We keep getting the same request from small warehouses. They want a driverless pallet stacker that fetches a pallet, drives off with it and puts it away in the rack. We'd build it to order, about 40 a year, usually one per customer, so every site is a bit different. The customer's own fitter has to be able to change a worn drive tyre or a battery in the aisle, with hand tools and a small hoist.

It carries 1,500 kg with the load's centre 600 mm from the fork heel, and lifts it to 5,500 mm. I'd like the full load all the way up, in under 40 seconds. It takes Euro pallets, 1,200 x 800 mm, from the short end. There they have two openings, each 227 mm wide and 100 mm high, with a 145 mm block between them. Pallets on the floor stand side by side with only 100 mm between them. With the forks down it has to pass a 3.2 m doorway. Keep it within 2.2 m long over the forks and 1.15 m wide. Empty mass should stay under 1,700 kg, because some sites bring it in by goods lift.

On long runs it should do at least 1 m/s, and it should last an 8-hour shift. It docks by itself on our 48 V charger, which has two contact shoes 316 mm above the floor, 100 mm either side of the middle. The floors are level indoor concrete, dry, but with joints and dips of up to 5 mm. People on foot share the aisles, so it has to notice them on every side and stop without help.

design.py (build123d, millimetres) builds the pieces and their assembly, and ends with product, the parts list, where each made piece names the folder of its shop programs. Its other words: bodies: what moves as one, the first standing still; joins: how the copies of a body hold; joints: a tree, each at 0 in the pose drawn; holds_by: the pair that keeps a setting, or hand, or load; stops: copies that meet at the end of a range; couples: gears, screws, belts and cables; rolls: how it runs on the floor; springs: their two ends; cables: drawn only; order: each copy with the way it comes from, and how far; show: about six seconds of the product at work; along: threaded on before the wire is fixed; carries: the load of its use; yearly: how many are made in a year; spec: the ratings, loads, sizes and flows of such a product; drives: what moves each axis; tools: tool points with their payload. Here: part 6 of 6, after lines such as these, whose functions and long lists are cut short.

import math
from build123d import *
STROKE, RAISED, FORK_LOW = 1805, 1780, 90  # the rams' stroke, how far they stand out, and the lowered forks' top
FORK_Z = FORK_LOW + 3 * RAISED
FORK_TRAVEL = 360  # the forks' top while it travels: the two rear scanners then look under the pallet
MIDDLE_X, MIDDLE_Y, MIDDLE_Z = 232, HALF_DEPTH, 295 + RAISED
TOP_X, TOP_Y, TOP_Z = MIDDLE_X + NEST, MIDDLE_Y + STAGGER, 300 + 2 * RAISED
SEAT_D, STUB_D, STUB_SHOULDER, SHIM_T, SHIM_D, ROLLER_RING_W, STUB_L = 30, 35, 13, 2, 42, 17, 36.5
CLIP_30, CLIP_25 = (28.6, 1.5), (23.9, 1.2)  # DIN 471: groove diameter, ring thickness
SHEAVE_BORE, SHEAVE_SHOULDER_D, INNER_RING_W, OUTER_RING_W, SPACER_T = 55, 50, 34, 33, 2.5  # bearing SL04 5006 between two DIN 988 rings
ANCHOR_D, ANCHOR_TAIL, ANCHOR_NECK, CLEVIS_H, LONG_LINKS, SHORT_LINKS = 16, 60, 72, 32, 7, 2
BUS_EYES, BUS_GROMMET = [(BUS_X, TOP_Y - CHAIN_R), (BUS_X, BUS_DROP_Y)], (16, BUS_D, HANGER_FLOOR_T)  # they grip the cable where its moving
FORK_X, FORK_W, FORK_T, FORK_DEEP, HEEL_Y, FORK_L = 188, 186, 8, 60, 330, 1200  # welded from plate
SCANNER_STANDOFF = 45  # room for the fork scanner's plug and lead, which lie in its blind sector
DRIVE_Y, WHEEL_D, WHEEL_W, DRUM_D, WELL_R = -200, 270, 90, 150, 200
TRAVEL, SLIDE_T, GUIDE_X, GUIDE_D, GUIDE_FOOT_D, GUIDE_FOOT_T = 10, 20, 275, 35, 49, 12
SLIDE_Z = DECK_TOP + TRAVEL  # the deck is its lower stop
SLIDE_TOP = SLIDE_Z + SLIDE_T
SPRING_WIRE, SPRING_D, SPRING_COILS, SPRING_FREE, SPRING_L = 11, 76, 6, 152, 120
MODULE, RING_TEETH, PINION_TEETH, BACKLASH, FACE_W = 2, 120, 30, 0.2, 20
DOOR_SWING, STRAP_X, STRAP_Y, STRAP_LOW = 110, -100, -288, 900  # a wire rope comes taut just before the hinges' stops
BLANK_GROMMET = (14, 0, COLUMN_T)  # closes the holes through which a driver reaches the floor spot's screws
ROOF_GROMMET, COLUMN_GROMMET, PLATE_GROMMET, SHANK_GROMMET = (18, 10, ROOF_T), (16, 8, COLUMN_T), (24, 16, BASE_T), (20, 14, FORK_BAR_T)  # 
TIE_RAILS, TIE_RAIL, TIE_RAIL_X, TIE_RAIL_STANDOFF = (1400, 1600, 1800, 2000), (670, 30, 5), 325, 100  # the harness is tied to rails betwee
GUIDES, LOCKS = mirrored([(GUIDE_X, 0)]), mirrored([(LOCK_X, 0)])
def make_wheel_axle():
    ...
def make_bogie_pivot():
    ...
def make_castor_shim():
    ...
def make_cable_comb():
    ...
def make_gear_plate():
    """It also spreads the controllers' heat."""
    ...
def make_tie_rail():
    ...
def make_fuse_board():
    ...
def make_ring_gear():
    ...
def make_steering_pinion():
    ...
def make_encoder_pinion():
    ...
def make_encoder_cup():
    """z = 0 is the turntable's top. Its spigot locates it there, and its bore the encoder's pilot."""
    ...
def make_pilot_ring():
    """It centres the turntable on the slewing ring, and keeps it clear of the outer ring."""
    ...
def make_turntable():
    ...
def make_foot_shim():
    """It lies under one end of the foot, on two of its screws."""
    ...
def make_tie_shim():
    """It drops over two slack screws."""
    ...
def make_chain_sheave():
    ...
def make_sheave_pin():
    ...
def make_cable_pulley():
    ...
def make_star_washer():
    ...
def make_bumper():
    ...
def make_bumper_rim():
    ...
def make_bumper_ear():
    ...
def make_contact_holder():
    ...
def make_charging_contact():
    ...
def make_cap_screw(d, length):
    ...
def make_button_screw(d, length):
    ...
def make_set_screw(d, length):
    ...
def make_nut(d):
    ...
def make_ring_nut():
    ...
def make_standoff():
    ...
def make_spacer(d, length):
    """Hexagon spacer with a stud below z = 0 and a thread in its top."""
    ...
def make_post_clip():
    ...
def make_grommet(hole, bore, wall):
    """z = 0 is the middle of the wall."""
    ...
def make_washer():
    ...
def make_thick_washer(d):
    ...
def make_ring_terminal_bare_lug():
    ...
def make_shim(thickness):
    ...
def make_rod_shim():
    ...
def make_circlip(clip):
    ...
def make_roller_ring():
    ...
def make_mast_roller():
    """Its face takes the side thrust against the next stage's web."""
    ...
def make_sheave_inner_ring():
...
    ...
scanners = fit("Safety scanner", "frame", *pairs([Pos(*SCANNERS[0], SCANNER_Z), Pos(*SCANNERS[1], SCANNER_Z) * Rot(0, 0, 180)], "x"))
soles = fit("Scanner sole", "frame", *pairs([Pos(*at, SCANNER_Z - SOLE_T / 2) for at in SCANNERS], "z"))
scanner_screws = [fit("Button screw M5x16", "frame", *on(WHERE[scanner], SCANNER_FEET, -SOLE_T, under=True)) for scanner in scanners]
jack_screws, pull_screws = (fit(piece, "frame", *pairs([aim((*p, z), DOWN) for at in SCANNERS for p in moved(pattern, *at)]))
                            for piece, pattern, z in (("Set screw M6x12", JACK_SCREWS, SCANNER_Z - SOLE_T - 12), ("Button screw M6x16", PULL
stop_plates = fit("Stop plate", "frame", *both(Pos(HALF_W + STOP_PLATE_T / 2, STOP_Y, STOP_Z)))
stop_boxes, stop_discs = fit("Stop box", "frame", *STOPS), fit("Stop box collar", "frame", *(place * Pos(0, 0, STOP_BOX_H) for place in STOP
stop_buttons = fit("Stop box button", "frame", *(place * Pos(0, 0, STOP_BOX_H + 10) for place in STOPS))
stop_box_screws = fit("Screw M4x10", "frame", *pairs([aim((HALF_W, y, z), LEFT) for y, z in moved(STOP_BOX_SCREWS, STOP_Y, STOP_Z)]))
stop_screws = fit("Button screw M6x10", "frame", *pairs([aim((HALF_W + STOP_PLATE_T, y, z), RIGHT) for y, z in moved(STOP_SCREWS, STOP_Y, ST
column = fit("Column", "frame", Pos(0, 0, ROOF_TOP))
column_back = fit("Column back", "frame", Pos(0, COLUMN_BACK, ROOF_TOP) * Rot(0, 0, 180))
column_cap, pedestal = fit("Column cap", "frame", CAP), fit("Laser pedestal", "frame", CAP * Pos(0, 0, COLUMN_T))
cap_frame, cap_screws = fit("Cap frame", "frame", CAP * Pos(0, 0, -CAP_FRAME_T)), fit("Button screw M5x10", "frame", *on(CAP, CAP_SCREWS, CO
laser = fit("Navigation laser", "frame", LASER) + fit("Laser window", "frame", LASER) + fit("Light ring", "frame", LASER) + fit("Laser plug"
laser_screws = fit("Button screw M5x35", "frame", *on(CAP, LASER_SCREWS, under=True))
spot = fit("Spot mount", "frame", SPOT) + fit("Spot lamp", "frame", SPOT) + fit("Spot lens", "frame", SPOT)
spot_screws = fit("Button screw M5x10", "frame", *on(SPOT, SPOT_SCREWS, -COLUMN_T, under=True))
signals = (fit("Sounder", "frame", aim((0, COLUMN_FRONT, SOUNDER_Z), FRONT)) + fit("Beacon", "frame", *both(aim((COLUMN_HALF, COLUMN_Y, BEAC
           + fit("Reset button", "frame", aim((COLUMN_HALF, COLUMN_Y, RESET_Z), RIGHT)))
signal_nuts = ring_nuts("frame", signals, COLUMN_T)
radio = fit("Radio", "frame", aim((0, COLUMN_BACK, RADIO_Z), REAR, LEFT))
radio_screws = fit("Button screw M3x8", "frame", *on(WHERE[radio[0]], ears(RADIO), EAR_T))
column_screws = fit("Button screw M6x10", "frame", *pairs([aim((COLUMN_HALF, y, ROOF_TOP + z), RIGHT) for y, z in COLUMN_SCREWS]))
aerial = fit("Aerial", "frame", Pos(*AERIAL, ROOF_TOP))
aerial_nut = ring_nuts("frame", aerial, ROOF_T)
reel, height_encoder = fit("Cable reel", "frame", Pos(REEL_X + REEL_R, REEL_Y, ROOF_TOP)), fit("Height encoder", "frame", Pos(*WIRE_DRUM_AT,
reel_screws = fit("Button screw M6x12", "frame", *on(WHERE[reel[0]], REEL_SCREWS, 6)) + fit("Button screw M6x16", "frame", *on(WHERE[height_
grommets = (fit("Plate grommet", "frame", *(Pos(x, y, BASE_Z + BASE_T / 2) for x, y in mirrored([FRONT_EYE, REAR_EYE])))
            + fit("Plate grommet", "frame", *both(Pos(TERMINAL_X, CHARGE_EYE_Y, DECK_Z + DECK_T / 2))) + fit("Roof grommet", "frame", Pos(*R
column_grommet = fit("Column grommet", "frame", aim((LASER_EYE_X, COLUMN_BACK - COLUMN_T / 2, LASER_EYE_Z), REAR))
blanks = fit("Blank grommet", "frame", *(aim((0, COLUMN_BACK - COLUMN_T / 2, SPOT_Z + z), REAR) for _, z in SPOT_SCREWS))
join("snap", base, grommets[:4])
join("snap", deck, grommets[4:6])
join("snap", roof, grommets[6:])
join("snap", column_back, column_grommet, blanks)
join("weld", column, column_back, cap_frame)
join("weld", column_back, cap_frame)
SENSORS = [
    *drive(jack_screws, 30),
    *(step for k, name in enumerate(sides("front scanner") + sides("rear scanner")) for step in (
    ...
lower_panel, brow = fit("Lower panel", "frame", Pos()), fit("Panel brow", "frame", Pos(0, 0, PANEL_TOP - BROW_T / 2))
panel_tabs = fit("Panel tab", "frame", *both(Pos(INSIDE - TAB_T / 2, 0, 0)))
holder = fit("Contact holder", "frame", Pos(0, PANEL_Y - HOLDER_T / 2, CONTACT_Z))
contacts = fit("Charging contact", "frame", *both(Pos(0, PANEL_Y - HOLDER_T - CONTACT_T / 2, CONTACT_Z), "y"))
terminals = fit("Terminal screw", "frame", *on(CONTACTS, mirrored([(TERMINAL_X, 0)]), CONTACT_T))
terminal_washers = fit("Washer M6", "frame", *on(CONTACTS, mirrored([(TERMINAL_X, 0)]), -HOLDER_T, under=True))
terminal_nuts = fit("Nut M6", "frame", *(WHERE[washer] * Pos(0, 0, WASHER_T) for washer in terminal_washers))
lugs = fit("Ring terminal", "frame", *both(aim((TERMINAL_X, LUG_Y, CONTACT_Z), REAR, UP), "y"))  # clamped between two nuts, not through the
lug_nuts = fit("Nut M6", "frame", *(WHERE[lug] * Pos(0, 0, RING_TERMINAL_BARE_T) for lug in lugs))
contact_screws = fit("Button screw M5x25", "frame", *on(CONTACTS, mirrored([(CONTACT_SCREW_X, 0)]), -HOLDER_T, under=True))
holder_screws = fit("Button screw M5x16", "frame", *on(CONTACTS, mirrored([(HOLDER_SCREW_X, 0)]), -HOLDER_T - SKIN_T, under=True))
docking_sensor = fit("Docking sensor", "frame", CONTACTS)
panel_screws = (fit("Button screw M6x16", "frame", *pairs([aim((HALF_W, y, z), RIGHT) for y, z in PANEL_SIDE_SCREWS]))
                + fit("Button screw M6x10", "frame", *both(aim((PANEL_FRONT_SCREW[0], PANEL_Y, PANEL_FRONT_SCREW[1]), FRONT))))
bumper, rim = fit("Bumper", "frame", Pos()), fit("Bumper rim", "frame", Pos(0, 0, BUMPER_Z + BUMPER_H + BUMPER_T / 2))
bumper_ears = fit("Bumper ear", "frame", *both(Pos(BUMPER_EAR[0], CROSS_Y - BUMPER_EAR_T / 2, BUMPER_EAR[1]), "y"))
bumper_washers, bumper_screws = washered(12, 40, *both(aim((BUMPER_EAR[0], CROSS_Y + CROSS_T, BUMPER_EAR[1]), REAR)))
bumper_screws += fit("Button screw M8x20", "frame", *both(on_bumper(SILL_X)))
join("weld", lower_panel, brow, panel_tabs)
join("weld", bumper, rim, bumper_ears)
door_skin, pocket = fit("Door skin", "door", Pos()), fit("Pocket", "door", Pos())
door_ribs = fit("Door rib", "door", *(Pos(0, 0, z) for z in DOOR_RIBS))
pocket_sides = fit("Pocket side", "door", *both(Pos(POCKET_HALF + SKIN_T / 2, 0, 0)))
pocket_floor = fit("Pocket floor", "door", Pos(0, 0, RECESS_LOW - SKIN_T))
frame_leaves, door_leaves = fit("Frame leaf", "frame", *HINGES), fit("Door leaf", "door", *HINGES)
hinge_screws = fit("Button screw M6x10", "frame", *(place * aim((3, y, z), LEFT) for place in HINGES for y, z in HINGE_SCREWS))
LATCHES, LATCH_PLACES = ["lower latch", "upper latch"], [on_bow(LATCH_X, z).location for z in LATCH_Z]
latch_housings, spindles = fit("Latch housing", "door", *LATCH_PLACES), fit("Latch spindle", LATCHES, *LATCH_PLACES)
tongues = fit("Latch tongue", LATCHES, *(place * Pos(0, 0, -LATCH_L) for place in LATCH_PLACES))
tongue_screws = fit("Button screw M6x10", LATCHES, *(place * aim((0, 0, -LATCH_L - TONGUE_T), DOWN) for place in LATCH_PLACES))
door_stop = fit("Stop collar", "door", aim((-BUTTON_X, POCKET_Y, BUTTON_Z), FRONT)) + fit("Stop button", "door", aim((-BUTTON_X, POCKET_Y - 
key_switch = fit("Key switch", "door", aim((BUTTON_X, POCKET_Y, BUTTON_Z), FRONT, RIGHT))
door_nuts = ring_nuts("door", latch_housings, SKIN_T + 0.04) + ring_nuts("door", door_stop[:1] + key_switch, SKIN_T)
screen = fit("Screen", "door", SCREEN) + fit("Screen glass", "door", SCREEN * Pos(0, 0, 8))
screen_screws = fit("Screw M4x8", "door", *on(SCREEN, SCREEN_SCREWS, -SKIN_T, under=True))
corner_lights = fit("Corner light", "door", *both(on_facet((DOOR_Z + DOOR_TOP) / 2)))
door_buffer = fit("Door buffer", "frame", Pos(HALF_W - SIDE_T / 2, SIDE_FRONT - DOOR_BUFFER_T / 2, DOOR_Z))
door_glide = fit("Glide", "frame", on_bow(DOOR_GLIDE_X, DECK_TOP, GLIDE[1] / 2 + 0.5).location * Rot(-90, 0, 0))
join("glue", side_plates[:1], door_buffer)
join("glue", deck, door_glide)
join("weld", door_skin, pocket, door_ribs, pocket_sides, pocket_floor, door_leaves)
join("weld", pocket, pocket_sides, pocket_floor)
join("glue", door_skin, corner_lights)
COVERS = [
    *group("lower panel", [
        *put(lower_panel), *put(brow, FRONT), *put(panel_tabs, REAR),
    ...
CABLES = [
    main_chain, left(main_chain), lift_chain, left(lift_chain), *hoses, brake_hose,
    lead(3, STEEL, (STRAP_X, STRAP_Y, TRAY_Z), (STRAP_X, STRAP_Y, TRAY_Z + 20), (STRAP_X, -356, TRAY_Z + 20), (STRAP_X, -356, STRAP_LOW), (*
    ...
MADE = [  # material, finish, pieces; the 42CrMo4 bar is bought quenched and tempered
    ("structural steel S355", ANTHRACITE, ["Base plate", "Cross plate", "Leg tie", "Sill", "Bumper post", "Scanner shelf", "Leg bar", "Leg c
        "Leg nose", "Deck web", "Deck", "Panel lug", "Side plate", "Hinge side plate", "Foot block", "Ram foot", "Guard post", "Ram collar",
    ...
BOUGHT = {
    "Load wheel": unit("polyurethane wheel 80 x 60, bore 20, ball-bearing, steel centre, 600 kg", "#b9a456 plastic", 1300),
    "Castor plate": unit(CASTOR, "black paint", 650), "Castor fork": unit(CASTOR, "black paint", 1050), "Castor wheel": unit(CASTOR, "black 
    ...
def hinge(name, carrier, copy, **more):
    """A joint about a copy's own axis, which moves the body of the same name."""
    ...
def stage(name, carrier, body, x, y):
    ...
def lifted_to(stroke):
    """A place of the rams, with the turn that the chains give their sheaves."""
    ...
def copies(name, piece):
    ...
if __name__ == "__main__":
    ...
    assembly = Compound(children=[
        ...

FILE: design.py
        *copies("Bumper", make_bumper()),  # Bumper
        *copies("Bumper rim", make_bumper_rim()),  # Bumper rim
        *copies("Bumper ear", make_bumper_ear()),  # Bumper ear
        *copies("Turntable", make_turntable()),  # Turntable
        *copies("Star washer", make_star_washer()),  # Star washer
        *copies("Wheel axle", make_wheel_axle()),  # Wheel axle
        *copies("Bogie pivot", make_bogie_pivot()),  # Bogie pivot
        *copies("Sheave pin", make_sheave_pin()),  # Sheave pin
        *copies("Ring gear", make_ring_gear()),  # Ring gear
        *copies("Steering pinion", make_steering_pinion()),  # Steering pinion
        *copies("Chain sheave", make_chain_sheave()),  # Chain sheave
        *copies("Pilot ring", make_pilot_ring()),  # Pilot ring
        *copies("Encoder pinion", make_encoder_pinion()),  # Encoder pinion
        *copies("Encoder cup", make_encoder_cup()),  # Encoder cup
        *copies("Cable pulley", make_cable_pulley()),  # Cable pulley
        *copies("Cable comb", make_cable_comb()),  # Cable comb
        *copies("Contact holder", make_contact_holder()),  # Contact holder
        *copies("Charging contact", make_charging_contact()),  # Charging contact
        *copies("Gear plate", make_gear_plate()),  # Gear plate
        *copies("Tie rail", make_tie_rail()),  # Tie rail
        *copies("Castor shim", make_castor_shim()),  # Castor shim
        *copies("Foot shim", make_foot_shim()),  # Foot shim
        *copies("Tie shim", make_tie_shim()),  # Tie shim
        *copies("Fuse board", make_fuse_board()),  # Fuse board
        *copies("Load wheel", make_load_wheel()),  # Load wheel
        *copies("Castor plate", make_castor_plate()),  # Castor plate
        *copies("Castor fork", make_castor_fork()),  # Castor fork
        *copies("Castor wheel", make_castor_wheel()),  # Castor wheel
        *copies("Drive housing", make_drive_housing()),  # Drive housing
        *copies("Traction motor", make_traction_motor()),  # Traction motor
        *copies("Traction brake", make_traction_brake()),  # Traction brake
        *copies("Traction encoder", make_traction_encoder()),  # Traction encoder
        *copies("Wheel hub", make_wheel_hub()),  # Wheel hub
        *copies("Drive wheel", make_drive_wheel()),  # Drive wheel
        *copies("Steering motor", make_steering_motor()),  # Steering motor
        *copies("Steering shaft", make_steering_shaft()),  # Steering shaft
        *copies("Steering encoder", make_steering_encoder()),  # Steering encoder
        *copies("Encoder shaft", make_encoder_shaft()),  # Encoder shaft
        *copies("Slewing outer ring", make_slewing_outer_ring()),  # Slewing outer ring
        *copies("Slewing inner ring", make_slewing_inner_ring()),  # Slewing inner ring
        *copies("Limit switch", make_limit_switch()),  # Limit switch
        *copies("Guide bush", make_guide_bush()),  # Guide bush
        *copies("Lock cylinder", make_lock_cylinder()),  # Lock cylinder
        *copies("Lock rod", make_lock_rod()),  # Lock rod
        *copies("Ram barrel", make_ram_barrel()),  # Ram barrel
        *copies("Left ram barrel", make_left_ram_barrel()),  # Left ram barrel
        *copies("Ram rod", make_ram_rod()),  # Ram rod
        *copies("Hose fitting", make_hose_fitting()),  # Hose fitting
        *copies("Hose swivel", make_hose_swivel()),  # Hose swivel
        *copies("Pump block", make_pump_block()),  # Pump block
        *copies("Pressure sensor", make_pressure_sensor()),  # Pressure sensor
        *copies("Pump motor", make_pump_motor()),  # Pump motor
        *copies("Oil tank", make_oil_tank()),  # Oil tank
        *copies("Roller ring", make_roller_ring()),  # Roller ring
        *copies("Mast roller", make_mast_roller()),  # Mast roller
        *copies("Sheave inner ring", make_sheave_inner_ring()),  # Sheave inner ring
        *copies("Sheave outer ring", make_sheave_outer_ring()),  # Sheave outer ring
        *copies("Buffer", make_buffer()),  # Buffer
        *copies("Glide", make_glide()),  # Glide
        *copies("Battery", make_battery()),  # Battery
        *copies("Fan", make_fan()),  # Fan
        *copies("Safety scanner", make_safety_scanner()),  # Safety scanner
        *copies("Tip sensor", make_tip_sensor()),  # Tip sensor
        *copies("Docking sensor", make_docking_sensor()),  # Docking sensor
        *copies("Cable splitter", make_cable_splitter()),  # Cable splitter
        *copies("Cable reel", make_cable_reel()),  # Cable reel
        *copies("Height encoder", make_height_encoder()),  # Height encoder
        *copies("Slack switch", make_slack_switch()),  # Slack switch
        *copies("Left slack switch", make_left_slack_switch()),  # Left slack switch
        *copies("Navigation laser", make_navigation_laser()),  # Navigation laser
        *copies("Laser window", make_laser_window()),  # Laser window
        *copies("Light ring", make_light_ring()),  # Light ring
        *copies("Laser plug", make_laser_plug()),  # Laser plug
        *copies("Spot mount", make_spot_mount()),  # Spot mount
        *copies("Spot lamp", make_spot_lamp()),  # Spot lamp
        *copies("Spot lens", make_spot_lens()),  # Spot lens
        *copies("Sounder", make_sounder()),  # Sounder
        *copies("Beacon", make_beacon()),  # Beacon
        *copies("Reset button", make_reset_button()),  # Reset button
        *copies("Aerial", make_aerial()),  # Aerial
        *copies("Stop box", make_stop_box()),  # Stop box
        *copies("Stop collar", make_stop_collar()),  # Stop collar
        *copies("Stop button", make_stop_button()),  # Stop button
        *copies("Key switch", make_key_switch()),  # Key switch
        *copies("Screen", make_screen()),  # Screen
        *copies("Screen glass", make_screen_glass()),  # Screen glass
        *copies("Corner light", make_corner_light()),  # Corner light
        *copies("Frame leaf", make_frame_leaf()),  # Frame leaf
        *copies("Door leaf", make_door_leaf()),  # Door leaf
        *copies("Latch housing", make_latch_housing()),  # Latch housing
        *copies("Latch spindle", make_latch_spindle()),  # Latch spindle
        *copies("Latch tongue", make_latch_tongue()),  # Latch tongue
        *copies("Door buffer", make_door_buffer()),  # Door buffer
        *copies("Rod shim", make_rod_shim()),  # Rod shim
        *copies("Ring nut", make_ring_nut()),  # Ring nut
        *copies("Standoff", make_standoff()),  # Standoff
        *copies("Spacer M5", make_spacer(5, SCANNER_STANDOFF)),  # Spacer M5
        *copies("Spacer M6", make_spacer(6, TIE_RAIL_STANDOFF)),  # Spacer M6
        *copies("Post clip", make_post_clip()),  # Post clip
        *copies("White post clip", make_post_clip()),  # White post clip
        *copies("Stop box collar", make_stop_disc()),  # Stop box collar
        *copies("Stop box button", make_stop_button()),  # Stop box button
        *copies("Reference switch", make_reference_switch()),  # Reference switch
        *copies("Chain end", make_chain_end(LONG_LINKS)),  # Chain end
        *copies("Short chain end", make_chain_end(SHORT_LINKS)),  # Short chain end
        *copies("Radio", make_radio()),  # Radio
        *copies("Carriage module", make_carriage_module()),  # Carriage module
        *copies("Traction controller", make_control_unit("Traction controller")),  # Traction controller
        *copies("Steering controller", make_control_unit("Steering controller")),  # Steering controller
        *copies("Pump controller", make_control_unit("Pump controller")),  # Pump controller
        *copies("Main contactor", make_control_unit("Main contactor")),  # Main contactor
        *copies("Charge contactor", make_control_unit("Charge contactor")),  # Charge contactor
        *copies("Isolator", make_control_unit("Isolator")),  # Isolator
        *copies("Main fuse", make_control_unit("Main fuse")),  # Main fuse
        *copies("Branch fuses", make_control_unit("Branch fuses")),  # Branch fuses
        *copies("Converter", make_control_unit("Converter")),  # Converter
        *copies("Network switch", make_control_unit("Network switch")),  # Network switch
        *copies("Computer", make_control_unit("Computer")),  # Computer
        *copies("Safety controller", make_control_unit("Safety controller")),  # Safety controller
        *copies("Output module", make_control_unit("Output module")),  # Output module
        *copies("Precharge module", make_control_unit("Precharge module")),  # Precharge module
        *copies("Buffer module", make_control_unit("Buffer module")),  # Buffer module
        *copies("Service socket", make_control_unit("Service socket")),  # Service socket
        *copies("Lean sensor", make_control_unit("Lean sensor")),  # Lean sensor
        *copies("Plate grommet", make_grommet(*PLATE_GROMMET)),  # Plate grommet
        *copies("Shank grommet", make_grommet(*SHANK_GROMMET)),  # Shank grommet
        *copies("Bus grommet", make_grommet(*BUS_GROMMET)),  # Bus grommet
        *copies("Roof grommet", make_grommet(*ROOF_GROMMET)),  # Roof grommet
        *copies("Column grommet", make_grommet(*COLUMN_GROMMET)),  # Column grommet
        *copies("Blank grommet", make_grommet(*BLANK_GROMMET)),  # Blank grommet
        *copies("Washer M6", make_washer()),  # Washer M6
        *copies("Thick washer M8", make_thick_washer(8)),  # Thick washer M8
        *copies("Thick washer M12", make_thick_washer(12)),  # Thick washer M12
        *copies("Pallet sensor", make_tip_sensor()),  # Pallet sensor
        *copies("Ring terminal", make_ring_terminal_bare_lug()),  # Ring terminal
        *copies("Roller shim", make_shim(SHIM_T)),  # Roller shim
        *copies("Sheave spacer", make_shim(SPACER_T)),  # Sheave spacer
        *copies("Terminal screw", make_button_screw(6, 45)),  # Terminal screw
        *copies("Circlip 25", make_circlip(CLIP_25)),  # Circlip 25
        *copies("Circlip 30", make_circlip(CLIP_30)),  # Circlip 30
        *copies("Nut M6", make_nut(6)),  # Nut M6
        *copies("Nut M16", make_nut(16)),  # Nut M16
        *copies("Button screw M3x6", make_button_screw(3, 6)),  # Button screw M3x6
        *copies("Button screw M3x8", make_button_screw(3, 8)),  # Button screw M3x8
        *copies("Button screw M3x12", make_button_screw(3, 12)),  # Button screw M3x12
        *copies("Button screw M5x10", make_button_screw(5, 10)),  # Button screw M5x10
        *copies("Button screw M5x12", make_button_screw(5, 12)),  # Button screw M5x12
        *copies("Button screw M5x16", make_button_screw(5, 16)),  # Button screw M5x16
        *copies("Button screw M5x20", make_button_screw(5, 20)),  # Button screw M5x20
        *copies("Button screw M5x25", make_button_screw(5, 25)),  # Button screw M5x25
        *copies("Button screw M5x35", make_button_screw(5, 35)),  # Button screw M5x35
        *copies("Button screw M6x10", make_button_screw(6, 10)),  # Button screw M6x10
        *copies("Button screw M6x12", make_button_screw(6, 12)),  # Button screw M6x12
        *copies("Button screw M6x16", make_button_screw(6, 16)),  # Button screw M6x16
        *copies("Button screw M8x16", make_button_screw(8, 16)),  # Button screw M8x16
        *copies("Button screw M8x20", make_button_screw(8, 20)),  # Button screw M8x20
        *copies("Button screw M10x20", make_button_screw(10, 20)),  # Button screw M10x20
        *copies("Screw M3x6", make_cap_screw(3, 6)),  # Screw M3x6
        *copies("Screw M4x8", make_cap_screw(4, 8)),  # Screw M4x8
        *copies("Screw M4x10", make_cap_screw(4, 10)),  # Screw M4x10
        *copies("Screw M4x12", make_cap_screw(4, 12)),  # Screw M4x12
        *copies("Screw M4x16", make_cap_screw(4, 16)),  # Screw M4x16
        *copies("Screw M4x30", make_cap_screw(4, 30)),  # Screw M4x30
        *copies("Screw M4x40", make_cap_screw(4, 40)),  # Screw M4x40
        *copies("Screw M6x10", make_cap_screw(6, 10)),  # Screw M6x10
        *copies("Screw M6x20", make_cap_screw(6, 20)),  # Screw M6x20
        *copies("Screw M6x70", make_cap_screw(6, 70)),  # Screw M6x70
        *copies("Screw M8x25", make_cap_screw(8, 25)),  # Screw M8x25
        *copies("Screw M8x30", make_cap_screw(8, 30)),  # Screw M8x30
        *copies("Screw M8x35", make_cap_screw(8, 35)),  # Screw M8x35
        *copies("Screw M8x45", make_cap_screw(8, 45)),  # Screw M8x45
        *copies("Screw M8x80", make_cap_screw(8, 80)),  # Screw M8x80
        *copies("Screw M8x90", make_cap_screw(8, 90)),  # Screw M8x90
        *copies("Screw M10x20", make_cap_screw(10, 20)),  # Screw M10x20
        *copies("Screw M10x30", make_cap_screw(10, 30)),  # Screw M10x30
        *copies("Screw M12x30", make_cap_screw(12, 30)),  # Screw M12x30
        *copies("Screw M12x40", make_cap_screw(12, 40)),  # Screw M12x40
        *copies("Screw M16x40", make_cap_screw(16, 40)),  # Screw M16x40
        *copies("Screw M16x90", make_cap_screw(16, 90)),  # Screw M16x90
        *copies("Set screw M3x6", make_set_screw(3, 6)),  # Set screw M3x6
        *copies("Set screw M6x10", make_set_screw(6, 10)),  # Set screw M6x10
        *copies("Set screw M6x12", make_set_screw(6, 12)),  # Set screw M6x12
        *copies("Set screw M8x20", make_set_screw(8, 20)),  # Set screw M8x20
    ])

product = {
    "name": "Autonomous stacker, 1,500 kg, three-stage mast",
    "yearly": 40,
    "pieces": {**{name: {"folder": name.lower().replace(" ", "_"), "material": material, "finish": finish} for material, finish, names in MADE for name in names}, **BOUGHT},
    "bodies": BODIES,
    "joins": JOINS,
    "joints": [
        stage("lift", "frame", "middle stage", 0, MIDDLE_Y), stage("top lift", "middle stage", "top stage", 0, TOP_Y), stage("fork lift", "top stage", "carriage", 0, TOP_Y),
        # The springs press the drive wheel down, and the floor, which is its "load", holds it up
        {"name": "suspension", "type": "slide", "on": "frame", "moves": "slide", "at": [0, DRIVE_Y, SLIDE_Z], "axis": list(UP), "range": [-TRAVEL, TRAVEL], "holds_by": "load"},
        hinge("steering", "slide", ring_gear[0], range=[-90, 90]), hinge("drive wheel", "steering", drive_unit[-1]),
        hinge("steering pinion", "steering", pinions[0]), hinge("encoder pinion", "steering", pinions[1]),
        # The floor rocks a bogie and holds it, while the chassis rides up and down
        *(hinge(name, "frame", pivot, range=[-3, 3], holds_by="load") for name, pivot in zip(sides("bogie"), pivots)),
        # The bought wheels run on their own ball bearings, whose inner rings stand still on the axles
        *(hinge(name, carrier, wheel) for name, carrier, wheel in zip(LOAD_WHEELS, sides("bogie") * 2, load_wheels)),
        *(hinge(name, "frame", fork) for name, fork in zip(sides("castor"), castor_forks)),
        *(hinge(name, carrier, wheel) for name, carrier, wheel in zip(sides("castor wheel"), sides("castor"), castor_wheels)),
        *(hinge(name, carrier, copy) for name, carrier, copy in zip(SHEAVES, ["middle stage"] * 2 + ["top stage"] * 2, sheaves)),
        *(hinge(name, "top stage", copy) for name, copy in zip(sides("pulley"), pulleys)),
        *(hinge(*roller) for roller in ROLLERS),
        *(hinge(name, "door", spindle, range=[0, 90], holds_by=[housing, spindle]) for name, housing, spindle in zip(LATCHES, latch_housings, spindles)),
        hinge("door", "frame", door_leaves[0], range=[-DOOR_SWING, 0], after={latch: 90 for latch in LATCHES}, holds_by="hand")],
    "stops": [{"joint": "door", "at": -DOOR_SWING, "between": [door_leaves[0], frame_leaves[0]]},
              {"joint": "suspension", "at": -TRAVEL, "between": [slide_plate[0], deck[0]]}, {"joint": "suspension", "at": TRAVEL, "between": [sleeves[0], spring_caps[0]]}],
    "springs": [{"copy": spring, "from": ["slide", [x, DRIVE_Y, SLIDE_TOP]], "to": ["frame", [x, DRIVE_Y, SLIDE_TOP + SPRING_L]]} for spring, (x, _) in zip(springs, GUIDES)],
    "couples": [
        # Each "cable" is a pair of leaf chains over sheaves: 17 kN a chain to the top stage, 8 kN to the carriage
        {"follows": "top lift", "drive": "lift", "ratio": 1, "cable": True},
        {"follows": "fork lift", "drive": "lift", "ratio": 1, "cable": True},
        *({"follows": name, "drive": "steering", "ratio": RING_TEETH / PINION_TEETH, "between": [copy, ring_gear[0]]} for name, copy in zip(("steering pinion", "encoder pinion"), pinions))],
    "drives": [
        # Two 45 mm plungers, of which one is named, at 190 bar, 200 at the relief valve; the forks rise three times as fast, and sink by their weight.
        # The "brake" is the pack's holding valve, shut without current, and a hose-burst valve in each ram
        {"joint": "lift", "by": [barrels[0], rods[0]], "rated": 60000, "peak": 63000, "speed": 55, "brake": True},
        # 1.7 N m x 46 x 4, less 15% of losses
        {"joint": "steering", "by": steering_motor, "rated": 265, "peak": 530, "speed": 90},
        # 4.8 N m x 34, less 8% of losses; 1.25 m/s on the floor, reached and lost at 0.8 m/s2 at most.
        # The brake's springs give 204 N m, 1.0 m/s2 on the empty truck and 1.2 with its rolling drag; its legs would lift at 1.55 or more.
        # The rams' pressure adds torque with the load, and needs no current: 476 N m and 1.2 m/s2 at 1,500 kg. It holds every load on a slope of 10%
        {"joint": "drive wheel", "by": [drive_unit[1], drive_unit[-1]], "rated": 150, "peak": 375, "speed": 530, "brake": True}],
    # Load chart, at a 600 load centre: 1,500 kg up to 3,500 mm, 1,300 at 4,000, 1,100 at 4,500, 950 at 5,000 and 800 at 5,500
    # Within it the truck tips sideways on a slope of 7% or more, 6.2% with the load 100 off centre, but perhaps at 4.3% with the forks raised and the oil locks open.
    # The forks' tips sink 30 to 45 mm
    "tools": [{"on": fork_tops[0], "at": [0, HEEL_Y + 600, FORK_Z], "payload_kg": 1500}],
    "carries": [{"on": fork_tops, "newtons": 14700}],
    "rolls": {"along": list(REAR), "wheels": [["drive wheel", tyre[0]], *map(list, zip(LOAD_WHEELS + sides("castor wheel"), load_wheels + castor_wheels))], "driven_by": "drive wheel"},

    # Supply rails
    #   48 V, 200 A: two battery modules in parallel, main fuse, isolator, main contactor, pump controller (100 A); 35 mm2.
    #   48 V, 100 A: main contactor, then a branch fuse and a pair of leads each: 100 A to the traction controller (32 A, 80 A peak), 30 A to the steering controller (12 A); 16 mm2.
    #   48 V, 1.6 A: the precharge module bridges the main contactor, and fills the controllers' capacitors before it closes.
    #   48 V, 60 A charge: contacts, charge contactor (shut while the docking sensor answers and the modules ask for charge), 80 A branch fuse, isolator, main fuse, battery; 16 mm2.
    #     The service socket, behind the door, feeds the same fuse, and wakes a flat battery.
    #   24 V, 10 A: converter, from the isolator by a 10 A branch fuse; buffer module; the fuse board feeds computer, safety controller, output module and network switch.
    #     The output module feeds the logic of the three motor controllers, which so stay awake when the contactor is open.
    #     If the supply fails, the buffer module keeps the safety controller awake until the truck stands; no stop depends on it.
    #   Both poles are insulated from the chassis; a trailing chain leads static charge to the floor.
    # Drives
    #   Traction motor: traction controller. Steering motor, its own encoder and two limit switches: steering controller. Pump motor and lowering valve: pump controller.
    #   Traction and steering encoders: safety controller, which hands their signals on. All three controllers take CANopen from the computer.
    #   The steering controller drops its ready signal, and so stops the truck, if the motor's count and the steering encoder part by 2 degrees.
    # Stop circuit, on two channels
    #   In: three stop buttons, key switch, reset button, four scanners, the encoders of traction, steering and fork height, the pressure and lean sensors,
    #     the contactor's mirror contact, the oil locks' position switches;
    #     and by CANopen Safety from the carriage module, over reel, splitter and violet cables: fork scanner, two slack-chain switches, fork tips.
    #   Out, each switched on both poles: main contactor, precharge relay, safe torque off of the three controllers, the brake's coil, the holding valve, the two oil locks;
    #     and through the carriage module the fork scanner's choice of field.
    #   A scanner calls a ramped stop, watched by the encoder; torque off and the brake follow, and the contactor stays shut. A stop button or the key opens it too.
    #   If the ramp, the supply or the brake's lead fails, the brake closes at once, with the torque that the load sets.
    #   Every stop shuts the holding valve, whatever the pump controller does. So do a slack chain, a fall in pressure, and forks that stand while they should sink.
    #   Pressure and fork height give the load chart: beyond it the pump's torque is off, and the forks can only sink.
    #   Speed, direction, steering angle and fork height choose the scanners' fields. The truck travels with its forks 350 to 500 high, the pallet above the scanners' plane:
    #     at 1.25 m/s cabinet first, and at 0.3 m/s forks first, when the two rear scanners watch the whole lane under the load.
    #     At any other height it creeps at 0.2 m/s. The fork scanner guards the empty forks; its field is off from the last 1.3 m before a pallet until that is set down.
    #   The oil locks shut only at standstill with the forks above 1.8 m, and the drive gets no torque until both report open.
    #     A lean of 1.5% with the forks that high stops the truck and shuts them.
    # Signals
    #   Laser, radio, the battery modules' charge gauges and charge requests: computer. Screen: network switch.
    #   Spot, sounder, beacons, corner lights, fan, docking sensor, charge contactor: output module. Pallet sensor, reference switch: carriage module.
    # Oil
    #   Tank, pump, check and relief valve, holding valve, a hose to each ram; back through the holding valve and the lowering valve, in series. The rams take 5.7 l of the tank's 10.
    #   A thin hose from the rams' side of the holding valve leads to the brake's booster: 36 bar empty, 175 with the rated load.
    "cables": CABLES,
    # Each weldment is coated before anything is fitted to it, screws go in with medium threadlocker, and chains, hoses and leads go in with their units;
    "order": [*CHASSIS, *drive(grommets, 30), *RUNNING_GEAR, *DRIVE, *RAMS, *MAST, *INSIDE_CABINET, *SENSORS, *COVERS],
    "show": [{"move": lifted_to(-RAISED), "seconds": 2}, {"move": {"drive wheel": -300}, "seconds": 1.2}, {"move": {**lifted_to((FORK_TRAVEL - FORK_LOW) / 3 - RAISED), "steering": 60}, "seconds": 0.7},
             {"move": {"steering": 0}, "seconds": 0.5}, {"move": {"drive wheel": 0}, "seconds": 1.2}, {"move": lifted_to(0), "seconds": 2}],
    "spec": {"grams": 1450000, "volts": 48, "watts": 6000, "run_hours": 8},
}
